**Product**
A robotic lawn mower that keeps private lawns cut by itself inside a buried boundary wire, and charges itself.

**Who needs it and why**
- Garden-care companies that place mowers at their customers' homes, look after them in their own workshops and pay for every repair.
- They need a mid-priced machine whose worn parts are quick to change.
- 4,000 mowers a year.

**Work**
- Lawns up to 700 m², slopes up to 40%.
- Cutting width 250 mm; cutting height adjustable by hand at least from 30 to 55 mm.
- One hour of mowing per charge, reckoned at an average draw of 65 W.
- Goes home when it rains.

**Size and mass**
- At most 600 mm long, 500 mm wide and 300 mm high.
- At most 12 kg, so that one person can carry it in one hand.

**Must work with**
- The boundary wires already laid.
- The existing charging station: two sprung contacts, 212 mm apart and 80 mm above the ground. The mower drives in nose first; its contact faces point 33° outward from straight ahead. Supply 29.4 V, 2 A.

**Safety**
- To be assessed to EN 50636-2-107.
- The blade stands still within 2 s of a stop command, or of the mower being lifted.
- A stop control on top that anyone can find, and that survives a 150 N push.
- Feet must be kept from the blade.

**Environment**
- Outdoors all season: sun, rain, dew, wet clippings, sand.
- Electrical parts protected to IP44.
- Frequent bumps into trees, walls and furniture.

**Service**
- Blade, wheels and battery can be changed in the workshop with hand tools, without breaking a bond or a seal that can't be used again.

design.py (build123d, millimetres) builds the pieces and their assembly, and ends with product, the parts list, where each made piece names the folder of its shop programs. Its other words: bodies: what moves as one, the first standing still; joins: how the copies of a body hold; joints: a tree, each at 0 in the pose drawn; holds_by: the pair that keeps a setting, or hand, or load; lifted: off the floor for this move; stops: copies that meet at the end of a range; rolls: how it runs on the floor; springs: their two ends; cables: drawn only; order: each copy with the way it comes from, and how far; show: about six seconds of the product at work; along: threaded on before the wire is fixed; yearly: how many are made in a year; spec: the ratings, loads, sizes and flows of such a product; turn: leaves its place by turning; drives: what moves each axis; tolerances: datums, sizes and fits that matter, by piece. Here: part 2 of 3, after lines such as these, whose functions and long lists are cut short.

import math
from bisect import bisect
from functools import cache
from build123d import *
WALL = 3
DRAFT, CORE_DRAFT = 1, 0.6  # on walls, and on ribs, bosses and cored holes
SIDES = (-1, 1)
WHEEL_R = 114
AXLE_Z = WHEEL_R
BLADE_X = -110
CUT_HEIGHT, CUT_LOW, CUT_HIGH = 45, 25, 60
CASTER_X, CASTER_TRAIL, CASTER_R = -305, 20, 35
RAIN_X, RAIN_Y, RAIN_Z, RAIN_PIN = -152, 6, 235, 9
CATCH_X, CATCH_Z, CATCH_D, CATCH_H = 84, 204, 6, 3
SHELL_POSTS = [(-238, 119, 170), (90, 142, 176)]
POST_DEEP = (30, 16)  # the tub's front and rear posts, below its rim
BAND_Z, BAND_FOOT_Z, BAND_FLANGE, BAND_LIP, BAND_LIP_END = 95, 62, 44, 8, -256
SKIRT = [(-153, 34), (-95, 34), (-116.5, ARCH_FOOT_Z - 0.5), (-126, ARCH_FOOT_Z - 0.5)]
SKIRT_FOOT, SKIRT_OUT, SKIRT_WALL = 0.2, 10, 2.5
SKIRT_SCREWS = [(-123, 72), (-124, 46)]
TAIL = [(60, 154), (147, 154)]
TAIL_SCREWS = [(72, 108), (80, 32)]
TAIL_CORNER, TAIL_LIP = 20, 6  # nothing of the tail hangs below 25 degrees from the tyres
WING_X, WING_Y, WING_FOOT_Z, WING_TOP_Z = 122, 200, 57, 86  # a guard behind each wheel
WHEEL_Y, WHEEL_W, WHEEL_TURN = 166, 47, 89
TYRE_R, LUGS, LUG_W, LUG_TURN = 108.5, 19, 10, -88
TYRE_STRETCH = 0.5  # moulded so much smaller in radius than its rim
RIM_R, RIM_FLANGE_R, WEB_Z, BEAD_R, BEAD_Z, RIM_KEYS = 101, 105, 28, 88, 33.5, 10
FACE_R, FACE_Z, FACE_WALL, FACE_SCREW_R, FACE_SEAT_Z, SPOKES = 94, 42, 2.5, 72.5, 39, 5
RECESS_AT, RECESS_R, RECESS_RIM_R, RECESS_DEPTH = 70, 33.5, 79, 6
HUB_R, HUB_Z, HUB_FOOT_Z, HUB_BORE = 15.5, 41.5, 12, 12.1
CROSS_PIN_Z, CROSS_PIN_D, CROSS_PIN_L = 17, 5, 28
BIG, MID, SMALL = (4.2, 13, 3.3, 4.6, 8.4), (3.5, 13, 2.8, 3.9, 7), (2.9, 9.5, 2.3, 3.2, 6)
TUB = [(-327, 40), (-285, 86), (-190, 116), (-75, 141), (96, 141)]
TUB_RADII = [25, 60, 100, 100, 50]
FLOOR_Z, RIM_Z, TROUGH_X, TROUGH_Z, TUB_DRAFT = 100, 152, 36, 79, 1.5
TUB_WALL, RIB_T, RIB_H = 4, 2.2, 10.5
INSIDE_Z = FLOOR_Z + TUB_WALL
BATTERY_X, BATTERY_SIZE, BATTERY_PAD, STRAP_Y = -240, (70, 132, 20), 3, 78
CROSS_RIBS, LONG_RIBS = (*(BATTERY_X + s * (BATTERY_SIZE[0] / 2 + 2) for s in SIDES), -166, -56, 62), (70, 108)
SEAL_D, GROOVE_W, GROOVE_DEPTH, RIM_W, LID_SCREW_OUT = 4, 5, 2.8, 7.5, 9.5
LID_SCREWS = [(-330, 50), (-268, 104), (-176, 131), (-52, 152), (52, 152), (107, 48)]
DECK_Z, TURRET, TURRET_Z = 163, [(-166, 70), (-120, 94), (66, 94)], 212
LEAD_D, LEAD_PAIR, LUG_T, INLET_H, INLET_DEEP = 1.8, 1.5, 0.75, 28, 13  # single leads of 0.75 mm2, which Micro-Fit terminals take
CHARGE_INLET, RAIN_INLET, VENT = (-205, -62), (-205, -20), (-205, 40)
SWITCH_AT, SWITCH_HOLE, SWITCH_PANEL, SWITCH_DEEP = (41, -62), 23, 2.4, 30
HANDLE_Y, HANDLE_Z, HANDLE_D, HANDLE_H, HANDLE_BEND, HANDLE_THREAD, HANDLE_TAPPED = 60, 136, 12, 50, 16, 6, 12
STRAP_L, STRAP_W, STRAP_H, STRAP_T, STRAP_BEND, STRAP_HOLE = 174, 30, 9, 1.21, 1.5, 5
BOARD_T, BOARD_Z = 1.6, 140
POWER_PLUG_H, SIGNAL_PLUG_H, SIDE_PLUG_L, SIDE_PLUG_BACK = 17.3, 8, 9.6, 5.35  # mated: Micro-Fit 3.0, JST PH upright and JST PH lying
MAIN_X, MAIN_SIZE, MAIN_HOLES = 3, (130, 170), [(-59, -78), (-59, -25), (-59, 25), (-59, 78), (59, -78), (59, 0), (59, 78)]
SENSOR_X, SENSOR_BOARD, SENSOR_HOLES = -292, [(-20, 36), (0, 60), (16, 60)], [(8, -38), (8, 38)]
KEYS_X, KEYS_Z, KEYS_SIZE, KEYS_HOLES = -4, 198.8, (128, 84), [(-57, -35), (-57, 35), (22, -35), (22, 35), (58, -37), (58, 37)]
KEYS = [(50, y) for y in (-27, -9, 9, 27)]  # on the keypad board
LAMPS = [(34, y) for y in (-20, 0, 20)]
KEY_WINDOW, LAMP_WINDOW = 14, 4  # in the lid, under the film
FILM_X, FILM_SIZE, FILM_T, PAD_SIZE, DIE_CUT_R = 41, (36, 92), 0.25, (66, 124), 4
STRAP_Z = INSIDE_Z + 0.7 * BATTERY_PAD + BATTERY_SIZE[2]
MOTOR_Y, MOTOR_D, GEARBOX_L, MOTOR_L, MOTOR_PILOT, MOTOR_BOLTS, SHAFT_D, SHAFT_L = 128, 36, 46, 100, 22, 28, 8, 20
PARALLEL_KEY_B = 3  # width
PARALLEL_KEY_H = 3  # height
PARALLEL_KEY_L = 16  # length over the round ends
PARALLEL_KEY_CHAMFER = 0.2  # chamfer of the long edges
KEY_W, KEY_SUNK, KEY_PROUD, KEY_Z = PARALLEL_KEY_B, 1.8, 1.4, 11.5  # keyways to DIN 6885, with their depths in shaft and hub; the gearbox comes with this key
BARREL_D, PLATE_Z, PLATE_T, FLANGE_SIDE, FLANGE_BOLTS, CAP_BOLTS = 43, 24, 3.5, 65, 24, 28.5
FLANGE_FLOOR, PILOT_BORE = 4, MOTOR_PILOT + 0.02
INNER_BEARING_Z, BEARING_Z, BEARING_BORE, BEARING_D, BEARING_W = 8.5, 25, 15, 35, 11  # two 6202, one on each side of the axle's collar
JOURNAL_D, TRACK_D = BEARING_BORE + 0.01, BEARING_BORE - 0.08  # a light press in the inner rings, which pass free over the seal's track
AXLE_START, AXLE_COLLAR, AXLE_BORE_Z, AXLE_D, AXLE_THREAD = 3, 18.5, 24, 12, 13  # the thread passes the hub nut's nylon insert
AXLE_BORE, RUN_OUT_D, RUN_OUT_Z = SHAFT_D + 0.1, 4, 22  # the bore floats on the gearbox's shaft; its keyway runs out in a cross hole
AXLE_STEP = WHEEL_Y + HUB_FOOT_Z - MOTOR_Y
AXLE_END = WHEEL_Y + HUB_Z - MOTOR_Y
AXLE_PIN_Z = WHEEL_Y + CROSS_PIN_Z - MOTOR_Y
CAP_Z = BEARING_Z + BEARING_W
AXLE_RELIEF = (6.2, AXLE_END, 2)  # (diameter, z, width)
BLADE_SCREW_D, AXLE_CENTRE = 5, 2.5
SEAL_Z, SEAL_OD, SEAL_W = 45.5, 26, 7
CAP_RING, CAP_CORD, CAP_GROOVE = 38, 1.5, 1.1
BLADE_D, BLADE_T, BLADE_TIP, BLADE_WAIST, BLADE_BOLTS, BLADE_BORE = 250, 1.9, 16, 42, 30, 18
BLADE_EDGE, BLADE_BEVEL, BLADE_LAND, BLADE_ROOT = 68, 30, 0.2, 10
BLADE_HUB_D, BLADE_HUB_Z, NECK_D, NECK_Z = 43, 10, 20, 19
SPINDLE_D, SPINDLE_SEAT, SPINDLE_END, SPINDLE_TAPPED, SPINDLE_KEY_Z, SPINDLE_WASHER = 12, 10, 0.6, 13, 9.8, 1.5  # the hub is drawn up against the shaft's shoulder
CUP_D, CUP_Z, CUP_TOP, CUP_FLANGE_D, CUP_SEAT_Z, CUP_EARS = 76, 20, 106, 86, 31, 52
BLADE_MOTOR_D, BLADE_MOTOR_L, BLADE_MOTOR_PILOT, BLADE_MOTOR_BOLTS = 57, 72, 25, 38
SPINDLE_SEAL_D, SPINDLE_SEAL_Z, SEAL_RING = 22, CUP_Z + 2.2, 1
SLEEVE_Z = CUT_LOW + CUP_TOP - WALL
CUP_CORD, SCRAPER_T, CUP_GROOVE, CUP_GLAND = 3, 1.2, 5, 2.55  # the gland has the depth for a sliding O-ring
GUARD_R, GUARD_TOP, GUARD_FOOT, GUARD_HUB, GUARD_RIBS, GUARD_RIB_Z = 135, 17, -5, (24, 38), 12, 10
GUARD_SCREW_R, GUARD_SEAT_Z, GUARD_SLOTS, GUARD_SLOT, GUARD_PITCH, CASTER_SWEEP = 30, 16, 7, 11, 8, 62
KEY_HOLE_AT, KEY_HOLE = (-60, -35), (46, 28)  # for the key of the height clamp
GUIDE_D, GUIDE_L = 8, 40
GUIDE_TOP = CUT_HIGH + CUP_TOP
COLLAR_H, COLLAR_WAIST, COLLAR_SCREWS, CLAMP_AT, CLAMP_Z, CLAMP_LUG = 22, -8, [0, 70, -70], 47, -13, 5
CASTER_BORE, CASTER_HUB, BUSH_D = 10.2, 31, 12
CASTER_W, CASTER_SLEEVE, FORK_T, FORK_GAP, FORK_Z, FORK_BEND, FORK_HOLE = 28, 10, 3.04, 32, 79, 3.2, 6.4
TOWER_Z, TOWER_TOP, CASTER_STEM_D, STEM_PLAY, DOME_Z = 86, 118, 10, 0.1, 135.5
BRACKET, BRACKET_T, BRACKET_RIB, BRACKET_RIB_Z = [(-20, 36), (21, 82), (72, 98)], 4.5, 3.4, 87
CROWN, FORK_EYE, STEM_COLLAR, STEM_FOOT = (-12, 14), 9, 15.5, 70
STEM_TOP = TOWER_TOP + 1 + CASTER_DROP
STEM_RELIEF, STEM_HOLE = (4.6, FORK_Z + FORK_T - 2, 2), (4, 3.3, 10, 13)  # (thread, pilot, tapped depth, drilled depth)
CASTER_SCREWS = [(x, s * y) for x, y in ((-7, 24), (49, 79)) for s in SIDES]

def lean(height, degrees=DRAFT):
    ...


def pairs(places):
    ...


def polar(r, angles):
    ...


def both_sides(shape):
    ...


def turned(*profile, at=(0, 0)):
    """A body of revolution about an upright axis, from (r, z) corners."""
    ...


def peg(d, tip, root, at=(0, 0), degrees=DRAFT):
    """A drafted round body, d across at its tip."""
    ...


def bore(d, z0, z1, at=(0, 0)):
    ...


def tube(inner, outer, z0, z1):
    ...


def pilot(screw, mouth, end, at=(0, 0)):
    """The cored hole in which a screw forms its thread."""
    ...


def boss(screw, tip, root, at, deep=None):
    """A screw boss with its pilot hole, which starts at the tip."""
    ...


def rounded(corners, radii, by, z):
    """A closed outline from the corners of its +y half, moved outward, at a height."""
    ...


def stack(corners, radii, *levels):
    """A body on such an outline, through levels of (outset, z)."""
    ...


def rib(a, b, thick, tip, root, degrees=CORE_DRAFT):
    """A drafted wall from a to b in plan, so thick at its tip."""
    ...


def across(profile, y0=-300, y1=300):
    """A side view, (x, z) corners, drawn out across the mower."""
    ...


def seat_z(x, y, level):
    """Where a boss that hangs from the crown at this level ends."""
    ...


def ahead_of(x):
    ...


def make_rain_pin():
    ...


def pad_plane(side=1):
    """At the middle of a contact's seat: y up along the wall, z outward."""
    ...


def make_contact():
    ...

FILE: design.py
def skirt_body(side, level, foot=SKIRT_FOOT):
    """On skirt_plane: a flared foot under the arch's rim."""
    ring = [Vector(p) for p in SKIRT]
    ways = [(b - a).normalized() for a, b in zip(ring, ring[1:] + ring[:1])]
    outward = [Vector(w.Y, -w.X) for w in ways]
    mitres = [(a + b) / (1 + a.dot(b)) for a, b in zip(outward[-1:] + outward, outward)]
    wire = lambda by, z: Wire.make_polygon([(-side * (p + m * by).X, (p + m * by).Y, z) for p, m in zip(ring, mitres)])
    steps = [(0, foot), (-0.3, SKIRT_OUT - 1.5), (-1.8, SKIRT_OUT)] if not level else [(level, foot), (level - 0.3, SKIRT_OUT + level)]
    return Solid.make_loft([wire(*step) for step in steps], ruled=True)


def skirt(side):
    with BuildPart() as part:
        add(skirt_body(side, 0))
        add(skirt_body(side, -SKIRT_WALL, -1), mode=Mode.SUBTRACT)
        add([boss(SMALL, -0.6 * (z < BAND_FOOT_Z), SKIRT_OUT - 1, (-side * x, z), 7.3) for x, z in SKIRT_SCREWS])
    return part.part


def make_left_skirt():
    return skirt(-1)


def make_right_skirt():
    return skirt(1)


def tail_body(level, foot):
    return stack([(TAIL[0][0] - 30, TAIL[0][1]), TAIL[1]], [7, TAIL_CORNER], (level, foot), (level - lean(FLOOR_Z - 4 - foot), FLOOR_Z - 4 + level * 0.4), (level * 0.4 - 5, FLOOR_Z + level))


def tail_mouth():
    """The rear bumper's side walls slope away from the wheels."""
    x, top = TAIL[0][0], FLOOR_Z - WALL - 1
    return across([(0, 50), (x + 45, 50), (x, top), (0, top)])


def make_rear_bumper():
    x, y = TAIL[1]
    lip, root, end = BAND_FOOT_Z + 2.2, y - 1.5, WING_Y - 1.1
    with BuildPart() as wing:
        add(rib((WING_X, root), (WING_X, end), 2.2, WING_TOP_Z - 0.5, BAND_FOOT_Z))
        add([rib((WING_X - 2.5, end), (WING_X + 1.2, end), 2.2, z, BAND_FOOT_Z) for z in (WING_FOOT_Z, WING_TOP_Z)])
        with BuildSketch(Plane.XY.offset(BAND_FOOT_Z)):
            Polygon((WING_X, root), (WING_X + 14, root), (WING_X, end - 2), align=None)
        extrude(amount=2)
    with BuildPart() as bumper:
        add(tail_body(0, BAND_FOOT_Z))
        add(stack([(WING_X - 4, y), (x, y)], [4, TAIL_CORNER], (TAIL_LIP, BAND_FOOT_Z), (TAIL_LIP, lip), (-1, lip + 2.2)))
        add(both_sides(wing.part))
        add(tail_body(-WALL, BAND_FOOT_Z - 1), mode=Mode.SUBTRACT)
        add([tail_mouth(), ahead_of(TAIL[0][0])], mode=Mode.SUBTRACT)
        add([bore(BIG[3], FLOOR_Z - 5, FLOOR_Z + 1, at) for at in pairs(TAIL_SCREWS)], mode=Mode.SUBTRACT)
        add([bore(10, FLOOR_Z - 5, FLOOR_Z + 1, at[:2]) for at in pairs(SHELL_POSTS[1:])], mode=Mode.SUBTRACT)  # for the driver, to the shell's screws
    return bumper.part


# ---------------------------------------------------------------- drive wheel

def wheel_plane(side):
    """At a wheel's inner face: z outward, x toward a face screw."""
    (x, z), = polar(1, [WHEEL_TURN])
    return Plane((0, side * WHEEL_Y, AXLE_Z), x_dir=(-side * x, 0, z), z_dir=(0, side, 0))


def rim_keys(more=0.0):
    return [rib(*polar(RIM_R - 1 - 30 * more, [a]), *polar(RIM_R + 2.5 + more, [a]), 3 + 2 * more, WEB_Z - 3 + more, 2) for a in range(0, 360, 360 // RIM_KEYS)]


def face_screws():
    return polar(FACE_SCREW_R, range(0, 360, 360 // SPOKES))


def pin_slot():
    return rib((-20, 0), (20, 0), CROSS_PIN_D + 0.1, CROSS_PIN_Z + CROSS_PIN_D / 2, HUB_FOOT_Z - 1)


def make_wheel_body():
    under, seat = WEB_Z - WALL, FACE_SEAT_Z - FACE_WALL
    with BuildPart() as wheel:
        with BuildSketch(Plane.XZ):
            Polygon((HUB_BORE / 2, HUB_Z), (HUB_BORE / 2, HUB_FOOT_Z), (9.1, HUB_FOOT_Z), (9.4, HUB_Z - WALL), (HUB_R - 2.9, HUB_Z - WALL), (HUB_R - 2.5, under),
                    (RIM_R - WALL, under), (RIM_R - WALL + 0.6, 0), (RIM_FLANGE_R, 0), (RIM_FLANGE_R, 2.5), (RIM_R + 0.5, 2.5), (RIM_R, WEB_Z),
                    (HUB_R + 0.3, WEB_Z), (HUB_R, HUB_Z - 1), (HUB_R - 1, HUB_Z), align=None)
        revolve(axis=Axis.Z)
        add(turned((21.2, HUB_FOOT_Z), (23.4, HUB_FOOT_Z), (23.6, under + 1), (21, under + 1)))
        add([rib(*polar(22, [a]), *polar(RIM_R - 1.5, [a]), 2, HUB_FOOT_Z + 1, under + 1) for a in range(0, 360, 180 // SPOKES)])
        for side in SIDES:  # the cross pin's fork
            y = side * (CROSS_PIN_D / 2 + 1.6)
            add([rib((s * 7, y), (s * 21.5, y), 2.6, HUB_FOOT_Z, under + 1) for s in SIDES])
            add([rib((s * 7, y), (s * 13.2, y), 2.6, under, HUB_Z - 1) for s in SIDES])
        add(pin_slot(), mode=Mode.SUBTRACT)
        add(rim_keys())
        for at in face_screws():
            add([peg(MID[4], under - 2, under + 1, at), peg(MID[4], seat, WEB_Z - 1, at)])
            add(pilot(MID, seat, seat - 11.3, at), mode=Mode.SUBTRACT)
    return wheel.part


def make_tyre():
    with BuildPart() as tyre:
        with BuildSketch(Plane.XZ) as profile:
            Polygon((RIM_R + 0.5 - TYRE_STRETCH, 2.5), (TYRE_R, 2.5), (TYRE_R, WHEEL_W), (FACE_R + 1, WHEEL_W), (FACE_R + 0.4, BEAD_Z + 0.6), (BEAD_R, BEAD_Z + 0.6),
                    (BEAD_R, WEB_Z), (RIM_R - TYRE_STRETCH, WEB_Z), align=None)
            fillet(profile.vertices().group_by(Axis.Y)[-1], 4)
        revolve(axis=Axis.Z)
        with BuildSketch(Plane.XY.offset(4)):
            with PolarLocations((TYRE_R + WHEEL_R) / 2, LUGS, LUG_TURN - WHEEL_TURN):
                Trapezoid(LUG_W + 1, WHEEL_R - TYRE_R + 2, 75, rotation=-90)
            Circle(WHEEL_R, mode=Mode.INTERSECT)
        extrude(amount=WHEEL_W - 8)
        add(rim_keys(0.1), mode=Mode.SUBTRACT)
    return tyre.part


def face_recesses(wall):
    floor = FACE_Z - RECESS_DEPTH - wall
    rim = peg(2 * (RECESS_RIM_R - 2 + wall * 0.75), floor, FACE_Z + 1, degrees=20)
    return [peg(2 * (RECESS_R - 2 + wall * 0.75), floor, FACE_Z + 1, at, 20).intersect(rim).solid()
            for at in polar(RECESS_AT, range(180 // SPOKES, 360, 360 // SPOKES))]


def face_pockets(wall):
    return [peg(9 + 1.8 * wall, FACE_SEAT_Z - wall, FACE_Z + 1, at, 8) for at in face_screws()]


def face_room(wall=FACE_WALL):
    hole = HUB_R + 3.5
    with BuildPart() as room:
        add(turned((hole + wall, 20), (FACE_R - wall + 0.3, 20), (FACE_R - wall, FACE_Z - 5 - wall * 0.7), (RECESS_RIM_R + 2, FACE_Z - wall), (hole + wall + 0.4, FACE_Z - wall)))
        add(face_recesses(wall) + face_pockets(wall), mode=Mode.SUBTRACT)
    return room.part


def make_wheel_face():
    with BuildPart() as face:
        with BuildSketch(Plane.XZ):
            Polygon((HUB_R + 3.3, BEAD_Z), (FACE_R + 0.1, BEAD_Z), (FACE_R, FACE_Z - 5), (RECESS_RIM_R + 2.5, FACE_Z), (HUB_R + 4.2, FACE_Z), align=None)
        revolve(axis=Axis.Z)
        add([face_room(), *face_recesses(0), *face_pockets(0)], mode=Mode.SUBTRACT)
        with Locations(*[(x, y, FACE_SEAT_Z) for x, y in face_screws()]):
            Hole(MID[3] / 2)
    return face.part


def make_caster_wheel():
    half, rim, hub, edge = CASTER_W / 2, CASTER_R - 3.8, CASTER_BORE / 2, CASTER_R - 1.4
    with BuildPart() as wheel:
        with BuildSketch(Plane.XZ):
            with BuildLine():
                ThreePointArc((edge, half), (CASTER_R, 0), (edge, -half))
                Polyline((edge, -half), (rim + 0.3, -half), (rim, -1.2), (hub + 3.3, -1.2), (hub + 3, -CASTER_HUB / 2), (hub, -CASTER_HUB / 2), (hub, CASTER_HUB / 2),
                         (hub + 3, CASTER_HUB / 2), (hub + 3.3, 1.2), (rim, 1.2), (rim + 0.3, half), (edge, half))
            make_face()
        revolve(axis=Axis.Z)
    return wheel.part


# ---------------------------------------------------------------- tub and lid

def drive_plane(side):
    """At a gearbox's face: z outward along the axle, y up."""
    return Plane((0, side * MOTOR_Y, AXLE_Z), x_dir=(-side, 0, 0), z_dir=(0, side, 0))


def flange_bolts():
    return [(a * FLANGE_BOLTS, b * FLANGE_BOLTS) for a in SIDES for b in SIDES]


def handle_plane():
    """On the tub's rear wall: z outward, x across the mower."""
    return Plane((TUB[-1][0] - lean(RIM_Z - HANDLE_Z, TUB_DRAFT), 0, HANDLE_Z), x_dir=(0, 1, 0), z_dir=(1, 0, -lean(1, TUB_DRAFT)))


def handle_feet():
    return [(side * HANDLE_Y, 0) for side in SIDES]


def lid_screws():
    edge = rounded(TUB, TUB_RADII, LID_SCREW_OUT, 0)
    return [tuple(edge.distance_to_with_closest_points(Vector(*at))[1])[:2] for at in pairs(LID_SCREWS)]


def rim_webs(at, apart, foot):
    """Two ribs that tie a boss beside the rim to the tub's wall."""
    wall = rounded(TUB, TUB_RADII, -1.5, 0).distance_to_with_closest_points(Vector(*at))[1]
    way = (wall - Vector(*at)).normalized()
    side = Vector(-way.Y, way.X) * apart / 2
    return [rib(tuple(Vector(*at) + side * s)[:2], tuple(wall + side * s)[:2], RIB_T, foot, RIM_Z) for s in SIDES]


def moved(places, x):
    return [(x + u, v) for u, v in places]


def board_posts():
    return moved(MAIN_HOLES, MAIN_X) + moved(SENSOR_HOLES, SENSOR_X)


def floor_bosses():
    """Blind bosses for what is screwed on from below."""
    return moved(polar(CUP_EARS, COLLAR_SCREWS), BLADE_X) + moved(CASTER_SCREWS, CASTER_X) + pairs(TAIL_SCREWS)


def tub_body(level, top=RIM_Z):
    floor, bottom, half = FLOOR_Z - level, TROUGH_Z - level, TROUGH_X + level
    with BuildPart() as body:
        add(stack(TUB, TUB_RADII, *((level - lean(RIM_Z - z, TUB_DRAFT), z) for z in (70, top))))
        with BuildSketch(Plane.XZ) as side:
            Polygon((-400, floor), (-half, floor), (2 - half, bottom), (half - 2, bottom), (half, floor), (200, floor), (200, 200), (-400, 200), align=None)
            fillet(side.vertices().group_by(Axis.Y)[0], 8 + level)
        extrude(amount=200, both=True, mode=Mode.INTERSECT)
    return body.part


def tub_hollows(wall):
    """What is cored from below: board posts and the caster's dome; wall 0 is their inside."""
    foot = FLOOR_Z + (1 if wall > 1 else -1)
    return [*(peg(6 + 2 * wall, BOARD_Z - 11.5 + wall, foot, at, 2) for at in board_posts()),
            peg(20 + 2 * wall, DOME_Z + wall, foot, (CASTER_X, 0))]


def shell_post_hollows(more=0.0):
    return [peg(9.4 + 2 * more, z - WALL + more, 120, (x, y), 0.7) for x, y, z in pairs(SHELL_POSTS)]


def tub_room():
    """The inside of the tub, less the ribs on its floor."""
    top, (first, _, second, third, _) = INSIDE_Z + RIB_H, CROSS_RIBS
    with BuildPart() as room:
        add(tub_body(-TUB_WALL, RIM_Z + 1))
        add([rib((x, -150), (x, 150), RIB_T, top, FLOOR_Z) for x in CROSS_RIBS], mode=Mode.SUBTRACT)
        add([rib((second, s * y), (third, s * y), RIB_T, top - 1, FLOOR_Z) for y in LONG_RIBS for s in SIDES], mode=Mode.SUBTRACT)
        add([rib((first, s * 11), (CASTER_X, s * 5), RIB_T, top - 1, FLOOR_Z) for s in SIDES], mode=Mode.SUBTRACT)
        add([rib((TUB[-1][0] - 12, y), (TUB[-1][0], y), RIB_T, HANDLE_Z + 10, FLOOR_Z) for _, y in pairs([(0, HANDLE_Y + s * 13) for s in SIDES])], mode=Mode.SUBTRACT)
    return room.part


def make_tub(drilled=True):
    inside, r = INSIDE_Z - 1, CUP_D / 2
    with BuildPart() as tub:
        add(tub_body(0))
        add(stack(TUB, TUB_RADII, (-1, RIM_Z - 6.5), (RIM_W - 0.15, RIM_Z - 5.2), (RIM_W, RIM_Z)))
        add([peg(BIG[4], RIM_Z - 13.5, RIM_Z, at) for at in lid_screws()])
        add([web for at in lid_screws() for web in rim_webs(at, 5, RIM_Z - 13)])
        for x, y, z, deep in pairs([(*post, deep) for post, deep in zip(SHELL_POSTS, POST_DEEP)]):
            add(turned((0, z), (7.2, z), (7.6, RIM_Z - 0.3), (7.6 - lean(deep, 0.7), RIM_Z - deep), (0, RIM_Z - deep), at=(x, y)))
            add(rim_webs((x, y), 12, RIM_Z - deep + 1))
        add(tub_room(), mode=Mode.SUBTRACT)
        groove = stack(TUB, TUB_RADII, (GROOVE_W - 0.05, RIM_Z - GROOVE_DEPTH), (GROOVE_W + 0.05, RIM_Z + 1))
        add(groove.cut(stack(TUB, TUB_RADII, (0.08, RIM_Z - GROOVE_DEPTH - 1), (-0.08, RIM_Z + 2))), mode=Mode.SUBTRACT)
        add([pilot(BIG, RIM_Z, RIM_Z - 11, at) for at in lid_screws()], mode=Mode.SUBTRACT)
        add(shell_post_hollows() + [bore(BIG[3], z - 5, z + 1, (x, y)) for x, y, z in pairs(SHELL_POSTS)], mode=Mode.SUBTRACT)
        for side in SIDES:  # seats of the wheel drives
            wall = TUB[-1][1] - MOTOR_Y - 3
            add([drive_plane(side) * peg(d, PLATE_Z, wall, at, 0.6) for d, at in [(BARREL_D + 8.2, (0, 0)), *((BIG[4], at) for at in flange_bolts())]])
            add([drive_plane(side) * rib((x * 0.75, y * 0.75), (x, y), 2.2, PLATE_Z - 1, wall) for x, y in flange_bolts()])
            add([drive_plane(side) * hole for hole in [peg(BARREL_D + 0.3, 0, PLATE_Z, degrees=0.55), bore(BARREL_D + 3.9, PLATE_Z - 3.4, PLATE_Z + 1),
                                                       *(pilot(BIG, PLATE_Z, PLATE_Z - 11, at) for at in flange_bolts())]], mode=Mode.SUBTRACT)
        add(turned((0, inside), (r + 5.3, inside), (r + 5.2, FLOOR_Z + 7), (r + 3.6, FLOOR_Z + 9), (r + 3.3, SLEEVE_Z), (0, SLEEVE_Z), at=(BLADE_X, 0)))
        add(turned((0, 90), (r + CUP_GLAND + 0.1, 90), (r + CUP_GLAND, FLOOR_Z + CUP_GROOVE), (r + 0.15, FLOOR_Z + CUP_GROOVE), (r + 0.4, SLEEVE_Z + 1), (0, SLEEVE_Z + 1), at=(BLADE_X, 0)), mode=Mode.SUBTRACT)
        add([boss(BIG, GUIDE_TOP - GUIDE_L, inside, at, GUIDE_TOP - GUIDE_L - INSIDE_Z) for at in pairs([(BLADE_X, CUP_EARS)])])
        add([boss(BIG, STRAP_Z, inside, at, STRAP_Z - INSIDE_Z) for at in pairs([(BATTERY_X, STRAP_Y)])])
        wide = BATTERY_SIZE[1] / 2 + 1.7
        add([rib((BATTERY_X - 24, s * wide), (BATTERY_X + 24, s * wide), 2, FLOOR_Z + 15, inside) for s in SIDES])
        add(tub_hollows(2.5) + [peg(BIG[4], FLOOR_Z + 13.5, inside, at) for at in floor_bosses()])
        add([peg(SMALL[4], BOARD_Z, BOARD_Z - 10, at) for at in board_posts()])
        add([pilot(SMALL, BOARD_Z, BOARD_Z - 9, at) for at in board_posts()], mode=Mode.SUBTRACT)
        add(tub_hollows(0) + [pilot(BIG, FLOOR_Z, FLOOR_Z + 11, at) for at in floor_bosses()], mode=Mode.SUBTRACT)
        if drilled:
            add([handle_plane() * bore(HANDLE_THREAD + 0.6, -TUB_WALL - 1, 1, at) for at in handle_feet()], mode=Mode.SUBTRACT)
    return tub.part


def lid_body(level, foot):
    """The raised deck and the turret over cutter, plugs and keypad."""
    by, top, corner = level - TUB_WALL - 0.6, DECK_Z + level, 3 + 0.6 * level
    with BuildPart() as body:
        add(stack(TUB, TUB_RADII, (by, foot), (by - lean(top - corner - foot, 2), top - corner), (by - corner - 0.5, top)))
        add(stack(TURRET, 22, (level + 2.6, top - 1), (level, TURRET_Z + level - corner), (level - corner, TURRET_Z + level)))
    return body.part


def make_lid():
    with BuildPart() as lid:
        with BuildSketch(Plane.XY.offset(RIM_Z)):
            add(Face(rounded(TUB, TUB_RADII, RIM_W, 0)))
            with Locations(*lid_screws()):
                Circle(5.5)
        extrude(amount=WALL, dir=(0, 0, 1))
        add(lid_body(0, RIM_Z + 1))
        add(stack(TUB, TUB_RADII, (-TUB_WALL - 0.8, RIM_Z - 4), (-TUB_WALL - 0.5, RIM_Z + 1)))  # the spigot that enters the tub
        add(lid_body(-TUB_WALL, RIM_Z - 5), mode=Mode.SUBTRACT)
        add([peg(SMALL[4], KEYS_Z, TURRET_Z - 2, at) for at in moved(KEYS_HOLES, KEYS_X)])
        add([pilot(SMALL, KEYS_Z, KEYS_Z + 8.6, at) for at in moved(KEYS_HOLES, KEYS_X)], mode=Mode.SUBTRACT)
        for d, places, z in ((BIG[3], lid_screws(), RIM_Z), (KEY_WINDOW, moved(KEYS, KEYS_X), TURRET_Z), (LAMP_WINDOW, moved(LAMPS, KEYS_X), TURRET_Z),
                             (12.2, [CHARGE_INLET, RAIN_INLET, VENT], DECK_Z), (SWITCH_HOLE, [SWITCH_AT], TURRET_Z)):
            add([bore(d, z - 5, z + 4, at) for at in places], mode=Mode.SUBTRACT)
        add(peg(SWITCH_HOLE + 5, TURRET_Z - SWITCH_PANEL, TURRET_Z - 5, SWITCH_AT, 30), mode=Mode.SUBTRACT)  # thin enough for the switch's wings
    return lid.part


def make_keypad_film():
    with BuildPart() as film:
        with BuildSketch():
            RectangleRounded(*FILM_SIZE, DIE_CUT_R)
        extrude(amount=FILM_T)
    return film.part


def make_battery_pad():
    with BuildPart() as foam:
        with BuildSketch():
            RectangleRounded(*PAD_SIZE, DIE_CUT_R)
        extrude(amount=BATTERY_PAD)
    return foam.part


def channel(width, height, t, radius):
    """A bent U, open toward +y, standing on y = 0."""
    with BuildSketch() as profile:
        RectangleRounded(width, 2 * height + 20, radius + t, align=(Align.CENTER, Align.MIN))
        with Locations((0, t)):
            RectangleRounded(width - 2 * t, 2 * height + 20, radius, align=(Align.CENTER, Align.MIN), mode=Mode.SUBTRACT)
        Rectangle(width + 2, height, align=(Align.CENTER, Align.MIN), mode=Mode.INTERSECT)
    return profile.sketch


def make_battery_strap():
    profile = channel(STRAP_W, STRAP_H, STRAP_T, STRAP_BEND)
    with BuildPart() as strap:
        extrude(Plane.XZ * profile, amount=STRAP_L / 2, both=True)
        with Locations(*pairs([(0, STRAP_Y)])):
            Hole(STRAP_HOLE / 2)
    return strap.part


def board(outline, holes):
    with BuildPart() as pcb:
        with BuildSketch():
            add(Face(rounded(outline, 3, 0, 0)))
            with Locations(*holes):
                Circle(SMALL[3] / 2, mode=Mode.SUBTRACT)
        extrude(amount=BOARD_T, dir=(0, 0, 1))
    return pcb.part


def oblong(size):
    return [(s * size[0] / 2, size[1] / 2) for s in SIDES]


def make_main_board():
    return board(oblong(MAIN_SIZE), MAIN_HOLES)


def make_sensor_board():
    return board(SENSOR_BOARD, SENSOR_HOLES)


def make_keypad_board():
    return board(oblong(KEYS_SIZE), KEYS_HOLES)


# ---------------------------------------------------------------- wheel drive

def cap_bolts():
    return polar(CAP_BOLTS, range(0, 360, 90))


def motor_bolts(circle):
    return polar(circle / 2, range(45, 360, 90))


def keyway(shaft, z0, z1):
    """In a hub, toward +x."""
    return Solid.make_box(shaft / 2 + KEY_PROUD, KEY_W, z1 - z0, Plane((0, -KEY_W / 2, z0)))


def make_motor_flange():
    r, seat, top = BARREL_D / 2, BEARING_D / 2, PLATE_Z + PLATE_T
    with BuildPart() as flange:
        add(stack(oblong((FLANGE_SIDE, FLANGE_SIDE)), 9, (0, PLATE_Z), (-0.08, top)))
        with BuildSketch(Plane.XZ):
            Polygon((0, 0), (r - 0.9, 0), (r - 0.24, 1), (r, PLATE_Z), (r, top), (r - 0.1, CAP_Z), (0, CAP_Z), align=None)
        revolve(axis=Axis.Z)
        add([peg(MID[4], CAP_Z, top - 1, at, 0.6) for at in cap_bolts()])
        add([rib((x * 0.72, y * 0.72), (x, y), 2, CAP_Z - 3.5, top - 1) for x, y in cap_bolts()])
        add(turned((0, -1), (PILOT_BORE / 2, -1), (PILOT_BORE / 2, FLANGE_FLOOR), (seat - 0.6, FLANGE_FLOOR), (seat - 0.5, INNER_BEARING_Z), (seat, INNER_BEARING_Z),
                   (seat, CAP_Z - 0.5), (seat + 0.5, CAP_Z), (0, CAP_Z)), mode=Mode.SUBTRACT)
        add([rib(*polar(seat - 2.2, [a]), *polar(seat + 1, [a]), 2.2, INNER_BEARING_Z, 3) for a in (0, 68, 112, 180, 248, 292)])  # the inner bearing's shoulder
        add([bore(3.4, -1, 5, at) for at in motor_bolts(MOTOR_BOLTS)] + [bore(BIG[3], PLATE_Z, top, at) for at in flange_bolts()], mode=Mode.SUBTRACT)
        add([pilot(MID, CAP_Z, PLATE_Z, at) for at in cap_bolts()], mode=Mode.SUBTRACT)
    return flange.part


def make_bearing_cap():
    r = BARREL_D / 2
    with BuildPart() as cap:
        with BuildSketch(Plane.XY.offset(CAP_Z)):
            Circle(r + 2.5)
            for turn in (0, 90):
                SlotCenterToCenter(2 * CAP_BOLTS, 9, turn)
            with Locations(*cap_bolts()):
                Circle(MID[3] / 2, mode=Mode.SUBTRACT)
        extrude(amount=WALL)
        add(tube(BARREL_D + 0.3, BARREL_D + 4.6, CAP_Z - 2, CAP_Z + 1))  # the pilot round the flange's barrel
        add(peg(SEAL_OD + 5.6, SEAL_Z + 2, CAP_Z + 1))
        add(turned((0, CAP_Z - 1), (SEAL_OD / 2 + 0.6, CAP_Z - 1), (SEAL_OD / 2 + 0.6, CAP_Z), (SEAL_OD / 2, CAP_Z + 1.8), (SEAL_OD / 2, SEAL_Z),
                   (BEARING_BORE / 2 + 0.8, SEAL_Z), (BEARING_BORE / 2 + 0.8, SEAL_Z + 3), (0, SEAL_Z + 3)), mode=Mode.SUBTRACT)
        add(tube(CAP_RING - 0.4, CAP_RING + 2 * CAP_CORD + 0.6, CAP_Z - 1, CAP_Z + CAP_GROOVE), mode=Mode.SUBTRACT)
    return cap.part


def axle_outline():
    """(r, z) from the motor's end up to the collar, and from the collar over journal, seal track and wheel seat to the tip of the M8 thread."""
    collar, journal, track, seat, tip = AXLE_COLLAR / 2, JOURNAL_D / 2, TRACK_D / 2, AXLE_D / 2, AXLE_END + AXLE_THREAD
    shoulder = INNER_BEARING_Z + BEARING_W
    return ([(journal - 0.5, AXLE_START), (journal, AXLE_START + 1), (journal, shoulder), (collar, shoulder)],
            [(collar, BEARING_Z), (journal, BEARING_Z), (journal, CAP_Z), (track, CAP_Z + 1), (track, AXLE_STEP - 2), (track - 0.6, AXLE_STEP),
             (seat, AXLE_STEP), (seat, AXLE_END - 0.5), (seat - 0.5, AXLE_END), (4, AXLE_END), (4, tip - 0.9), (3.1, tip)])


def make_wheel_axle():
    r, tip, (inner, outer), (relief, z, wide) = AXLE_BORE / 2, AXLE_END + AXLE_THREAD, axle_outline(), AXLE_RELIEF
    with BuildPart() as axle:
        with BuildSketch(Plane.XZ):
            Polygon((0, AXLE_BORE_Z + lean(r, 20)), (r, AXLE_BORE_Z), (r, AXLE_START + 0.4), (r + 0.4, AXLE_START), *inner, *outer, (AXLE_CENTRE / 2, tip),
                    (0, tip - lean(AXLE_CENTRE / 2, 60)), align=None)
        revolve(axis=Axis.Z)
        add([tube(relief, AXLE_COLLAR, z, z + wide), keyway(SHAFT_D, AXLE_START - 1, RUN_OUT_Z)], mode=Mode.SUBTRACT)
        with BuildSketch(Plane.YZ):
            with Locations((0, RUN_OUT_Z)):
                Circle(RUN_OUT_D / 2)
        extrude(amount=AXLE_COLLAR, mode=Mode.SUBTRACT)
        with BuildSketch(Plane.YZ):
            with Locations((0, AXLE_PIN_Z)):
                Circle(CROSS_PIN_D / 2)
        extrude(amount=AXLE_COLLAR, both=True, mode=Mode.SUBTRACT)
    return axle.part


# ---------------------------------------------------------------- cutter

def blade_edges():
    """The eight cutting edges, each from its start to its end with the metal on the left."""
    reach = math.sqrt((BLADE_D / 2) ** 2 - (BLADE_TIP / 2) ** 2)
    waist = BLADE_WAIST * math.sqrt(0.5)
    spin = lambda p, a: tuple(Vector(*p).rotate(Axis.Z, a))[:2]
    return [[spin(p, a) for p in edge] for a in range(0, 360, 90)
            for edge in (((waist, -waist), (reach, -BLADE_TIP / 2)), ((reach, BLADE_TIP / 2), (waist, waist)))]


def ground_edges(short=0.0):
    """The outer part of each edge, which is bevelled, drawn on past the tip."""
    edges = []
    for n, (a, b) in enumerate(blade_edges()):
        root, tip = (Vector(*p) for p in ((a, b) if n % 2 == 0 else (b, a)))
        way = (tip - root).normalized()
        ends = [tuple(tip + way * k)[:2] for k in (short - BLADE_EDGE, 10)]
        edges.append(ends if n % 2 == 0 else ends[::-1])
    return edges


def make_star_blade(ground=True):
    run = (BLADE_T + 0.1) / lean(1, BLADE_BEVEL)
    with BuildPart() as blade:
        with BuildSketch() as star:
            Polygon(*[p for k, edge in enumerate(blade_edges()) for p in (edge if k % 2 == 0 else edge[:1])], align=None)
            fillet(star.vertices().sort_by_distance((0, 0, 0))[:4], BLADE_ROOT)
            Circle(BLADE_BORE / 2 + 0.05, mode=Mode.SUBTRACT)
            with Locations(*motor_bolts(BLADE_BOLTS)):
                Circle(BLADE_SCREW_D / 2 + 0.25, mode=Mode.SUBTRACT)
        extrude(amount=BLADE_T)
        for a, b in ground_edges() if ground else ():
            way = Vector(*b) - Vector(*a)
            inward = Vector(-way.Y, way.X).normalized()
            wedge = Wire.make_polygon([Vector(*a, BLADE_LAND), Vector(*a, BLADE_T + 0.1 + BLADE_LAND) + inward * run, Vector(*a, BLADE_T + 0.1 + BLADE_LAND) - inward,
                                       Vector(*a, BLADE_LAND) - inward])
            add(Solid.extrude(Face(wedge), way), mode=Mode.SUBTRACT)
    return blade.part


def hub_outline():
    """(r, z) of the blade's side with its spigot, and of the neck's side."""
    r, neck, spigot = BLADE_HUB_D / 2, NECK_D / 2, BLADE_BORE / 2
    return ([(spigot - 0.4, 0), (spigot, 0.4), (spigot, BLADE_T), (r - 0.5, BLADE_T), (r, BLADE_T + 0.5)],
            [(r, BLADE_HUB_Z - 0.5), (r - 0.5, BLADE_HUB_Z), (neck, BLADE_HUB_Z), (neck, NECK_Z - 0.5), (neck - 0.5, NECK_Z)])


def make_blade_hub():
    r, (seat, neck) = SPINDLE_SEAT / 2, hub_outline()
    with BuildPart() as hub:
        with BuildSketch(Plane.XZ):
            Polygon((r, 0), *seat, *neck, (r + 0.3, NECK_Z), (r, NECK_Z - 0.3), align=None)
        revolve(axis=Axis.Z)
        with Locations(*motor_bolts(BLADE_BOLTS)):
            Hole(BLADE_SCREW_D / 2)
        add(keyway(SPINDLE_SEAT, -1, NECK_Z + 1), mode=Mode.SUBTRACT)
    return hub.part


def guard_screws():
    return polar(GUARD_SCREW_R, range(0, 360, 90))

def make_motor_cup():
    r, floor = CUP_D / 2, CUP_Z + WALL
    with BuildPart() as cup:
        with BuildSketch(Plane.XY.offset(CUP_TOP - WALL)):
            Circle(CUP_FLANGE_D / 2)
            SlotCenterToCenter(2 * CUP_EARS, 14, 90)
            with Locations(*pairs([(0, CUP_EARS)])):
                Circle(GUIDE_D / 2 + 0.4, mode=Mode.SUBTRACT)
        extrude(amount=WALL)
        add(turned((0, CUP_Z), (r - 1.5, CUP_Z), (r, CUP_Z + 3), (r, CUP_TOP - 1), (0, CUP_TOP - 1)))
        add(peg(CUP_D - 7.8, floor, CUP_TOP + 1, degrees=1.05), mode=Mode.SUBTRACT)
        add([peg(9, CUP_SEAT_Z, floor - 1, at) for at in motor_bolts(BLADE_MOTOR_BOLTS)] + [peg(SPINDLE_SEAL_D + 6.4, CUP_SEAT_Z, floor - 1)])
        add([rib((x * 0.7, y * 0.7), (x * 1.85, y * 1.85), 2, CUP_SEAT_Z - 2, floor - 1) for x, y in motor_bolts(BLADE_MOTOR_BOLTS)])
        add(turned((NECK_D / 2 + 1.6, CUP_Z - 3), (NECK_D / 2 + 3.6, CUP_Z - 3), (NECK_D / 2 + 3.7, CUP_Z + 1), (NECK_D / 2 + 1.5, CUP_Z + 1)))  # skirt over the hub's neck
        add([peg(BIG[4], tip, root, at) for at in guard_screws() for tip, root in ((GUARD_SEAT_Z, CUP_Z + 1), (CUP_SEAT_Z - 1, floor - 1))])
        add([pilot(BIG, GUARD_SEAT_Z, GUARD_SEAT_Z + 11, at) for at in guard_screws()], mode=Mode.SUBTRACT)
        add(turned((0, CUP_Z - 1), (SPINDLE_D / 2 + 1, CUP_Z - 1), (SPINDLE_D / 2 + 1, SPINDLE_SEAL_Z), (SPINDLE_SEAL_D / 2, SPINDLE_SEAL_Z), (SPINDLE_SEAL_D / 2, CUP_SEAT_Z - 2.3),
                   (SPINDLE_SEAL_D / 2 + 0.4, CUP_SEAT_Z - 1.8), (BLADE_MOTOR_PILOT / 2 + 0.05, CUP_SEAT_Z - 1.8), (BLADE_MOTOR_PILOT / 2 + 0.1, CUP_SEAT_Z),
                   (0, CUP_SEAT_Z)), mode=Mode.SUBTRACT)
        add([bore(4.5, CUP_Z - 1, CUP_SEAT_Z + 1, at) for at in motor_bolts(BLADE_MOTOR_BOLTS)], mode=Mode.SUBTRACT)
    return cup.part


def make_blade_guard():
    """Rides on the cutter, so that its wall reaches below the blade at every height; a comb in front lets the grass in."""
    under, (hole, hub), outer = GUARD_TOP - WALL, GUARD_HUB, GUARD_R + WALL + 0.4
    with BuildPart() as guard:
        with BuildSketch(Plane.XZ):
            Polygon((hole, GUARD_TOP), (hole + 0.1, under - 1), (hub - 1, under - 1), (hub, under), (GUARD_R - 1.5, under), (GUARD_R, under - 1.5), (GUARD_R + 0.3, GUARD_FOOT),
                    (outer - 0.4, GUARD_FOOT), (outer, GUARD_TOP), align=None)
        revolve(axis=Axis.Z)
        add([rib(*polar(hub - 2, [a]), *polar(GUARD_R + 1, [a]), RIB_T, GUARD_RIB_Z, under + 1) for a in range(0, 360, 360 // GUARD_RIBS)])
        for k in range(GUARD_SLOTS):
            turn = 180 - GUARD_PITCH * (k + 2)
            add(both_sides(rib(*polar(GUARD_R - 2.5, [turn]), *polar(outer + 2, [turn]), GUARD_SLOT - 0.8, under, GUARD_FOOT - 1, DRAFT)), mode=Mode.SUBTRACT)
        add(peg(2 * CASTER_SWEEP, GUARD_TOP + 1, GUARD_FOOT - 1, (CASTER_X - BLADE_X, 0)), mode=Mode.SUBTRACT)
        add(stack(oblong(KEY_HOLE), 8, (0, GUARD_TOP + 1), (0.2, GUARD_RIB_Z - 1)).translate(KEY_HOLE_AT), mode=Mode.SUBTRACT)
        add([body for at in guard_screws() for body in (bore(BIG[3], under - 2, GUARD_TOP, at), peg(BIG[4] + 0.3, GUARD_SEAT_Z, GUARD_TOP + 1, at, 15))], mode=Mode.SUBTRACT)
    return guard.part


def clamp_hole(d, y0, y1):
    return Solid.make_cylinder(d / 2, y1 - y0, Plane((-CLAMP_AT, y0, CLAMP_Z), z_dir=(0, 1, 0)))


def make_clamp_collar():
    """Its origin is the middle of the face that lies on the tub."""
    r, tip = CUP_D / 2, -CLAMP_AT - 7
    with BuildPart() as gussets:  # above and below the screw, from the lugs' tips to the ring
        with BuildSketch(Plane.YZ):
            for face, way in ((0, -1), (-COLLAR_H, 1)):
                Polygon(*[(y, face + way * t) for y, t in ((-22, 0), (22, 0), (22, 2.6), (0, WALL), (-22, 2.6))[::way]], align=None)
        extrude(amount=tip)
        with BuildSketch():
            Polygon((tip, CLAMP_LUG), (tip, -CLAMP_LUG), (-35, -20), (-35, 20), align=None)
        extrude(amount=-COLLAR_H, mode=Mode.INTERSECT)
    with BuildPart() as collar:
        with BuildSketch():
            Circle(r + 8)
            for turn in COLLAR_SCREWS:
                with PolarLocations(CUP_EARS - 4, 1, turn):
                    SlotCenterToCenter(8, 13)
            with Locations(*polar(CUP_EARS, COLLAR_SCREWS)):
                Circle(2.6, mode=Mode.SUBTRACT)
        extrude(amount=-WALL)
        add(peg(CUP_D + 7.4, -COLLAR_H, -1, degrees=0.6))
        add([rib((tip, 0), (-r, 0), 2 * CLAMP_LUG, -COLLAR_H, 0, 0), gussets.part])
        add(rib((-CLAMP_AT - 5.2, 3), (-CLAMP_AT - 5.2, CLAMP_LUG + 3), 2.2, CLAMP_Z - 4, CLAMP_Z + 4, 0))  # keeps the nut from turning
        add(turned((0, 1), (r + 0.2, 1), (r + 0.05, COLLAR_WAIST), (r + 0.2, -COLLAR_H - 1), (0, -COLLAR_H - 1)), mode=Mode.SUBTRACT)
        add([rib((tip - 5, 0), (2 - r, 0), 2, COLLAR_WAIST, z, lean_by) for z, lean_by in ((1, 0), (-COLLAR_H - 1, CORE_DRAFT))], mode=Mode.SUBTRACT)  # the slit
        add(clamp_hole(5.4, -CLAMP_LUG - 1, CLAMP_LUG + 1), mode=Mode.SUBTRACT)
    return collar.part


# ---------------------------------------------------------------- caster

def make_caster_bracket():
    """A zinc cross member: it spreads the caster's blows over the tub's nose, and its weight holds the nose down on a bank."""
    plate, (front, _), (corner, wide), (rear, wider) = FLOOR_Z - BRACKET_T, *BRACKET
    ribs = [((6, 0), (rear - 3, 0)), ((corner + 12, -wide), (corner + 12, wide)),
            *(((6 * u, s * 6 * v), (x, s * y)) for (u, v), x, y in (((0, 1), 0, 55), ((0.75, 0.7), rear - 3, 64)) for s in SIDES)]
    with BuildPart() as bracket:
        add(stack(BRACKET, 14, (-lean(FLOOR_Z - TOWER_Z, 1.5), TOWER_Z), (0, FLOOR_Z)))
        add(stack(BRACKET, 14, (-BRACKET_RIB - 0.4, TOWER_Z - 1), (-BRACKET_RIB - 0.8, plate - 1), (-BRACKET_RIB - 1.8, plate)), mode=Mode.SUBTRACT)
        add([peg(18, TOWER_Z, plate + 1, degrees=2), peg(17.8, TOWER_TOP, FLOOR_Z - 1, degrees=1)])
        add([rib(a, b, BRACKET_RIB, BRACKET_RIB_Z, plate + 1, 2) for a, b in ribs])
        add([peg(BIG[3], FLOOR_Z + 1, plate - 1, at, 3) for at in CASTER_SCREWS], mode=Mode.SUBTRACT)
        r = BUSH_D / 2
        add(turned((0, TOWER_Z), (r + 0.4, TOWER_Z), (r, TOWER_Z + 0.4), (r, TOWER_TOP - 0.4), (r + 0.4, TOWER_TOP), (0, TOWER_TOP)), mode=Mode.SUBTRACT)
    return bracket.part


def fork_leg():
    """A leg seen from the side: its corners below the bend, and where its edges touch the eye."""
    top, eye = FORK_Z - FORK_BEND - 8, Vector(CASTER_TRAIL, CASTER_R)
    corners = []
    for x, turn in zip(CROWN, (1, -1)):
        reach = Vector(x, top) - eye
        touch = eye + reach.normalized().rotate(Axis.Z, turn * math.degrees(math.acos(FORK_EYE / reach.length))) * FORK_EYE
        corners.append([(x, top), (touch.X, touch.Y)])
    return corners


def make_caster_fork():
    (front, front_eye), (rear, rear_eye) = fork_leg()
    top = FORK_Z + FORK_T
    profile = channel(FORK_GAP + 2 * FORK_T, top - 20, FORK_T, FORK_BEND)
    with BuildPart() as fork:
        extrude(Plane((0, 0, top), x_dir=(0, -1, 0), z_dir=(1, 0, 0)) * profile, amount=40, both=True)
        with BuildSketch(Plane.XZ):
            with BuildLine():
                Polyline(front_eye, front, (front[0], top + 1), (rear[0], top + 1), rear, rear_eye)
                ThreePointArc(rear_eye, (CASTER_TRAIL, CASTER_R - FORK_EYE), front_eye)
            make_face()
            with Locations((CASTER_TRAIL, CASTER_R)):
                Circle(FORK_HOLE / 2, mode=Mode.SUBTRACT)
        extrude(amount=30, both=True, mode=Mode.INTERSECT)
        add(bore(FORK_HOLE, FORK_Z - 1, top + 1), mode=Mode.SUBTRACT)
    return fork.part


def stem_outline():
    """(r, z) of the M6 end under the collar, and of the journal above it."""
    crown, r, collar = FORK_Z + FORK_T, (CASTER_STEM_D - STEM_PLAY) / 2, STEM_COLLAR / 2
    return ([(2.3, STEM_FOOT), (3, STEM_FOOT + 0.7), (3, crown), (collar, crown)],
            [(collar, TOWER_Z - 1), (r, TOWER_Z - 1), (r, STEM_TOP - 0.5), (r - 0.5, STEM_TOP)])


def make_caster_stem():
    (foot, journal), (d, z, wide), (thread, pilot, tapped, drilled) = stem_outline(), STEM_RELIEF, STEM_HOLE
    with BuildPart() as stem:
        with BuildSketch(Plane.XZ):
            Polygon((0, STEM_FOOT), *foot, *journal, (thread / 2, STEM_TOP), (thread / 2, STEM_TOP - tapped), (pilot / 2, STEM_TOP - tapped),
                    (pilot / 2, STEM_TOP - drilled), (0, STEM_TOP - drilled - lean(pilot / 2, 20)), align=None)
        revolve(axis=Axis.Z)
        add(tube(d, STEM_COLLAR, z, z + wide), mode=Mode.SUBTRACT)
    return stem.part


# ---------------------------------------------------------------- bought parts

def hexagon(across_flats, z0, z1):
    with BuildPart() as prism:
        with BuildSketch(Plane.XY.offset(z0)):
            RegularPolygon(across_flats / 2, 6, major_radius=False)
        extrude(amount=z1 - z0)
    return prism.part


def shank(d, length):
    return [(0, -length), (0.38 * d, -length), (d / 2, 0.12 * d - length), (d / 2, 0)]


def make_tapping_screw(d, length):
    head, high = 0.95 * d, 0.83 * d
    with BuildPart() as screw:
        add(turned((0, -length), (0.1 * d, -length), (d / 2, 0.8 * d - length), (d / 2, 0), (head, 0), (head, 0.58 * high), (0.85 * head, 0.85 * high), (0.62 * d, high), (0, high)))
        add([rib(*polar(0.5 * d, (a, a + 180)), 0.2 * d, 0.45 * high, high + 1, 0) for a in (0, 90)], mode=Mode.SUBTRACT)
    return screw.part


def make_cap_screw(d, length, head, key):
    with BuildPart() as screw:
        add(turned(*shank(d, length), (head / 2, 0), (head / 2, 0.9 * d), (head / 2 - 0.1 * d, d), (0, d)))
        add(hexagon(key, 0.45 * d, d), mode=Mode.SUBTRACT)
    return screw.part


def make_button_screw(d, length, key):
    with BuildPart() as screw:
        add(turned(*shank(d, length), (0.95 * d, 0), (0.95 * d, 0.08 * d), (0.86 * d, 0.22 * d), (0.66 * d, 0.42 * d), (0.38 * d, 0.55 * d), (0, 0.55 * d)))
        add(hexagon(key, 0.15 * d, d), mode=Mode.SUBTRACT)
    return screw.part


def make_nut(d, across_flats, height, insert=0.0):
    with BuildPart() as nut:
        add(hexagon(across_flats, 0, height))
        add(turned((0, 0), (across_flats / 2, 0), (0.6 * across_flats, 0.13 * d), (0.6 * across_flats, height - 0.13 * d), (across_flats / 2, height), (0, height)), mode=Mode.INTERSECT)
        if insert:
            add(peg(0.8 * across_flats, height + insert, height, degrees=20))
        Hole(d / 2)
    return nut.part


def make_o_ring(inner, cord):
    with BuildPart() as ring:
        Torus((inner + cord) / 2, cord / 2)
    return ring.part


def make_lid_seal():
    path = rounded(TUB, TUB_RADII, GROOVE_W / 2, 0)
    with BuildPart() as seal:
        with BuildSketch(Plane(path @ 0, z_dir=path % 0)):
            Circle(SEAL_D / 2)
        sweep(path=path)
    return seal.part


def make_lip_seal(shaft, outer):
    """Its air side lies on z = 0."""
    r, room, w = shaft / 2, (outer - shaft) / 2, SEAL_W
    case = [(0.93, 0), (1, 0.1), (1, 0.9), (0.93, 1), (0.76, 1), (0.72, 0.95), (0.72, 0.28)]
    lip = [(0.3, 0.28), (0.25, 0.42), (0.3, 0.56), (0.3, 0.76), (0.36, 0.8), (0.36, 0.88), (0.3, 0.95), (0.23, 0.95), (-0.02, 0.72), (0.205, 0.28), (0.22, 0)]
    return turned(*[(r + a * room, b * w) for a, b in case], *[(r + a * w, b * w) for a, b in lip])


def make_parallel_key_key():
    with BuildPart() as key:
        with BuildSketch():
            SlotOverall(PARALLEL_KEY_L, PARALLEL_KEY_B)
        extrude(amount=PARALLEL_KEY_H)
        chamfer(key.faces().sort_by(Axis.Z)[0].edges() + key.faces().sort_by(Axis.Z)[-1].edges(), PARALLEL_KEY_CHAMFER)
    return key.part


def key_seat(shaft, z):
    """The floor of a shaft's keyway, which faces +x."""
    return Pos(shaft / 2 - KEY_SUNK, 0, z) * Rot(0, 90, 0)


def key_slot(shaft, z):
    with BuildPart() as slot:
        with BuildSketch(Plane(key_seat(shaft, z))):
            SlotOverall(PARALLEL_KEY_L, KEY_W)
        extrude(amount=PARALLEL_KEY_H)
    return slot.part


def make_spring_pin():
    with BuildPart() as pin:
        half, r = CROSS_PIN_L / 2, CROSS_PIN_D / 2
        add(turned((r - 1, -half), (r - 0.3, -half), (r, 1 - half), (r, half - 1), (r - 0.3, half), (r - 1, half)))
        add(rib((0, 0), (r + 1, 0), 0.5, -half - 1, half + 1, 0), mode=Mode.SUBTRACT)
    return pin.part


def make_hinge_pin():
    return turned((0, 0), (1.2, 0), (1.5, 0.3), (1.5, 11.7), (1.2, 12), (0, 12))


def make_flanged_bush():
    r = CASTER_STEM_D / 2 + 0.02
    return turned((r, 1), (9, 1), (9, 0), (6, 0), (6, -8.2), (5.7, -9), (r, -9))


def make_handle():
    """A bow of round bar, standing on its two tapped ends."""
    top = HANDLE_H - HANDLE_D / 2
    with BuildPart() as handle:
        with BuildLine(Plane.XZ):
            FilletPolyline((-HANDLE_Y, 0), (-HANDLE_Y, top), (HANDLE_Y, top), (HANDLE_Y, 0), radius=HANDLE_BEND)
        with BuildSketch():
            with Locations((-HANDLE_Y, 0)):
                Circle(HANDLE_D / 2)
        sweep()
        add([bore(HANDLE_THREAD, -1, HANDLE_TAPPED, at) for at in handle_feet()], mode=Mode.SUBTRACT)
    return handle.part


def make_main_switch():
    """On the face of its panel, with two sprung wings behind it and the receptacles on its tabs."""
    r = SWITCH_HOLE / 2 - 0.15
    with BuildPart() as switch:
        add(turned((0, -17), (r, -17), (r, 0), (13, 0), (13, 1.2), (12, 2.2), (9.6, 2.2), (8, 4.6), (0, 4.6)))
        add([across([(s * (r - 1), -SWITCH_PANEL), (s * (r + 0.75), -SWITCH_PANEL), (s * (r - 0.2), -16), (s * (r - 1), -16)], -2.5, 2.5) for s in SIDES])
        add(rib((-4, 0), (4, 0), 11, -SWITCH_DEEP, -16, 0))
    return switch.part


def make_inlet():
    """An M12 panel socket on the outer face of its wall, with its plug screwed on."""
    with BuildPart() as inlet:
        add(turned((0, -INLET_DEEP), (4.5, -INLET_DEEP), (4.5, -10), (5.3, -10), (6, -9.3), (6, 5), (7.3, 5), (7.3, 15), (6, 16), (5, INLET_H), (0, INLET_H)))
        add(hexagon(17, 0, 3))
    return inlet.part


def make_vent():
    with BuildPart() as vent:
        add(turned((0, -10), (5.3, -10), (6, -9.3), (6, 3), (7.5, 3), (7.5, 6), (6, 7), (0, 7)))
        add(hexagon(17, 0, 3))
        add(bore(6, -11, 4), mode=Mode.SUBTRACT)
    return vent.part


def make_ring_terminal(hole, outer):
    """The wire leaves along +x."""
    with BuildPart() as terminal:
        with BuildSketch():
            Circle(outer / 2)
            with Locations((3.6, 0)):
                Rectangle(7.2, 3)
            Circle(hole / 2, mode=Mode.SUBTRACT)
        extrude(amount=LUG_T)
        with BuildSketch(Plane.YZ.offset(6.5)):
            with Locations((0, 1.65)):
                Circle(1.65)
        extrude(amount=6)
    return terminal.part


def make_gear_motor():
    r = MOTOR_D / 2
    with BuildPart() as case:
        add(turned((0, 2), (MOTOR_PILOT / 2 - 0.3, 2), (MOTOR_PILOT / 2, 1.7), (MOTOR_PILOT / 2, 0), (r, 0), (r, -GEARBOX_L), (r - 1, -GEARBOX_L), (r - 1, -GEARBOX_L - 2),
                   (r, -GEARBOX_L - 2), (r, 10 - MOTOR_L), (r - 1, 10 - MOTOR_L), (r - 1, 1 - MOTOR_L), (r - 2, -MOTOR_L), (0, -MOTOR_L)))
        add([bore(SHAFT_D + 0.06, -20, 3), *(bore(3, -8, 0, at) for at in motor_bolts(MOTOR_BOLTS))], mode=Mode.SUBTRACT)
    return case.part


def make_gear_motor_shaft():
    with BuildPart() as shaft:
        add(bore(SHAFT_D - 0.02, -19.9, SHAFT_L))
        add(key_slot(SHAFT_D, KEY_Z), mode=Mode.SUBTRACT)
    return shaft.part


def make_blade_motor():
    r, top = BLADE_MOTOR_D / 2, CUP_SEAT_Z + BLADE_MOTOR_L
    with BuildPart() as case:
        add(turned((0, CUP_SEAT_Z - 1.4), (BLADE_MOTOR_PILOT / 2, CUP_SEAT_Z - 1.4), (BLADE_MOTOR_PILOT / 2, CUP_SEAT_Z), (r, CUP_SEAT_Z), (r, CUP_SEAT_Z + 14),
                   (r - 1, CUP_SEAT_Z + 14), (r - 1, top - 16), (r, top - 16), (r, top - 2), (r - 2, top), (0, top)))
        add([bore(SPINDLE_D + 0.06, 0, top - 6), *(bore(4, CUP_SEAT_Z, CUP_SEAT_Z + 11, at) for at in motor_bolts(BLADE_MOTOR_BOLTS))], mode=Mode.SUBTRACT)
    return case.part


def make_blade_motor_shaft():
    with BuildPart() as shaft:
        add([bore(SPINDLE_SEAT - 0.02, SPINDLE_END, NECK_Z), bore(SPINDLE_D - 0.02, NECK_Z, CUP_SEAT_Z + BLADE_MOTOR_L - 6.1)])
        add([key_slot(SPINDLE_SEAT, SPINDLE_KEY_Z), bore(4, 0, SPINDLE_TAPPED)], mode=Mode.SUBTRACT)
    return shaft.part


def make_battery():
    """Seven 18650 cells side by side, with their protection board, in a sleeve."""
    long, wide, high = BATTERY_SIZE
    with BuildPart() as pack:
        with BuildSketch(Plane.YZ):
            with Locations((0, high / 2)):
                with GridLocations((wide - high) / 6, 0, 7, 1):
                    Circle(high / 2)
                Rectangle(wide - high, high - 3)
        extrude(amount=long / 2, both=True)
    return pack.part


STANDING = (Align.CENTER, Align.CENTER, Align.MIN)


def make_power_socket(columns, rows):
    """Micro-Fit 3.0, upright, with its latched plug in it."""
    long, deep = 3 * columns + 3.65, 3 * rows + 1.37
    with BuildPart() as socket:
        Box(long, deep, 9.9, align=STANDING)
        Box(long - 2.8, deep - 0.5, POWER_PLUG_H, align=STANDING)
        with Locations((0, deep / 2, 11)):
            Box(3.4, 5, 10)
    return socket.part


def make_signal_socket(pins, deep=4.5, body=6, mated=SIGNAL_PLUG_H):
    """JST PH with its plug in it."""
    with BuildPart() as socket:
        Box(2 * pins + 1.9, deep, body, align=STANDING)
        Box(2 * pins + 1.8, deep - 0.6, mated, align=STANDING)
    return socket.part


def make_weld_stud():
    return turned((0, 0), (3.25, 0), (3.25, -1), (2.5, -1), *shank(5, 16)[2::-1])


# ---------------------------------------------------------------- assembly

FLIP = Rot(180, 0, 0)
CUTTER, COLLAR, CASTER = Pos(BLADE_X, 0, CUT_HEIGHT), Pos(BLADE_X, 0, FLOOR_Z), Pos(CASTER_X, 0, 0)
CASTER_AXLE = CASTER * Pos(CASTER_TRAIL, 0, CASTER_R) * Rot(-90, 0, 0)
CLAMP = COLLAR * Pos(-CLAMP_AT, 0, CLAMP_Z) * Rot(90, 0, 0)
BOARD_TOP = BOARD_Z + BOARD_T
LID_PLUGS_Z = KEYS_Z - BOARD_T - SIGNAL_PLUG_H
RAIN_LUG_Z = RAIN_Z - 2.4
PAD_INSIDE = -WALL - 0.1
HANDLE_LUG_Z = -TUB_WALL - 1.6


def downward(places, z=None):
    """Where screws go that point down."""
    return [Pos(x, y, rest[0] if z is None else z) for x, y, *rest in places]


def upward(places, z=None):
    return [place * FLIP for place in downward(places, z)]


def cup_floors(places, level):
    return [(x, y, seat_z(x, y, level) - WALL) for x, y in pairs(places)]


def post_floors(places):
    return [(x, y, z - WALL) for x, y, z in pairs(places)]


def on_board(x, socket, z=BOARD_TOP):
    return Pos(x + socket[0], socket[1], z) * Rot(0, 0, socket[2])


if __name__ == "__main__":
    drives, wheels, pads = ([plane(side).location for side in SIDES] for plane in (drive_plane, wheel_plane, pad_plane))
    axles = [wheel * Pos(0, 0, MOTOR_Y - WHEEL_Y) for wheel in wheels]
    lugs = [pad * Pos(0, 0, PAD_INSIDE - 5.7) * Rot(0, 0, 90 + 90 * side) * FLIP for pad, side in zip(pads, SIDES)]
    big_screw, mid_screw, small_screw = (make_tapping_screw(*screw[:2]) for screw in (BIG, MID, SMALL))
    wheel_body, tyre, wheel_face, axle, flange, cap = make_wheel_body(), make_tyre(), make_wheel_face(), make_wheel_axle(), make_motor_flange(), make_bearing_cap()
    gear_motor, gear_shaft, contact, rain_pin, bush = make_gear_motor(), make_gear_motor_shaft(), make_contact(), make_rain_pin(), make_flanged_bush()
    m3_screw, m4_screw, blade_screw = make_cap_screw(3, 10, 5.5, 2.5), make_cap_screw(4, 20, 7, 3), make_button_screw(5, 10, 3)
    m3_nut, m5_nut, m6_nut, locknut = make_nut(3, 5.5, 2.4, 1.6), make_nut(5, 8, 4.7), make_nut(6, 10, 5.2, 1.8), make_nut(12, 18, 5)
    m5_washer, wide_washer, disc_magnet = tube(5.3, 10, 0, 1), tube(4.3, 12, 0, 1), bore(CATCH_D, 0, CATCH_H)
    motor_socket, panel_socket, key, inlet = make_power_socket(4, 2), make_signal_socket(12), make_parallel_key_key(), make_inlet()
    wall_holes = downward([CHARGE_INLET, RAIN_INLET, VENT], DECK_Z)
    feet = [handle_plane().location * Pos(*at) for at in handle_feet()]
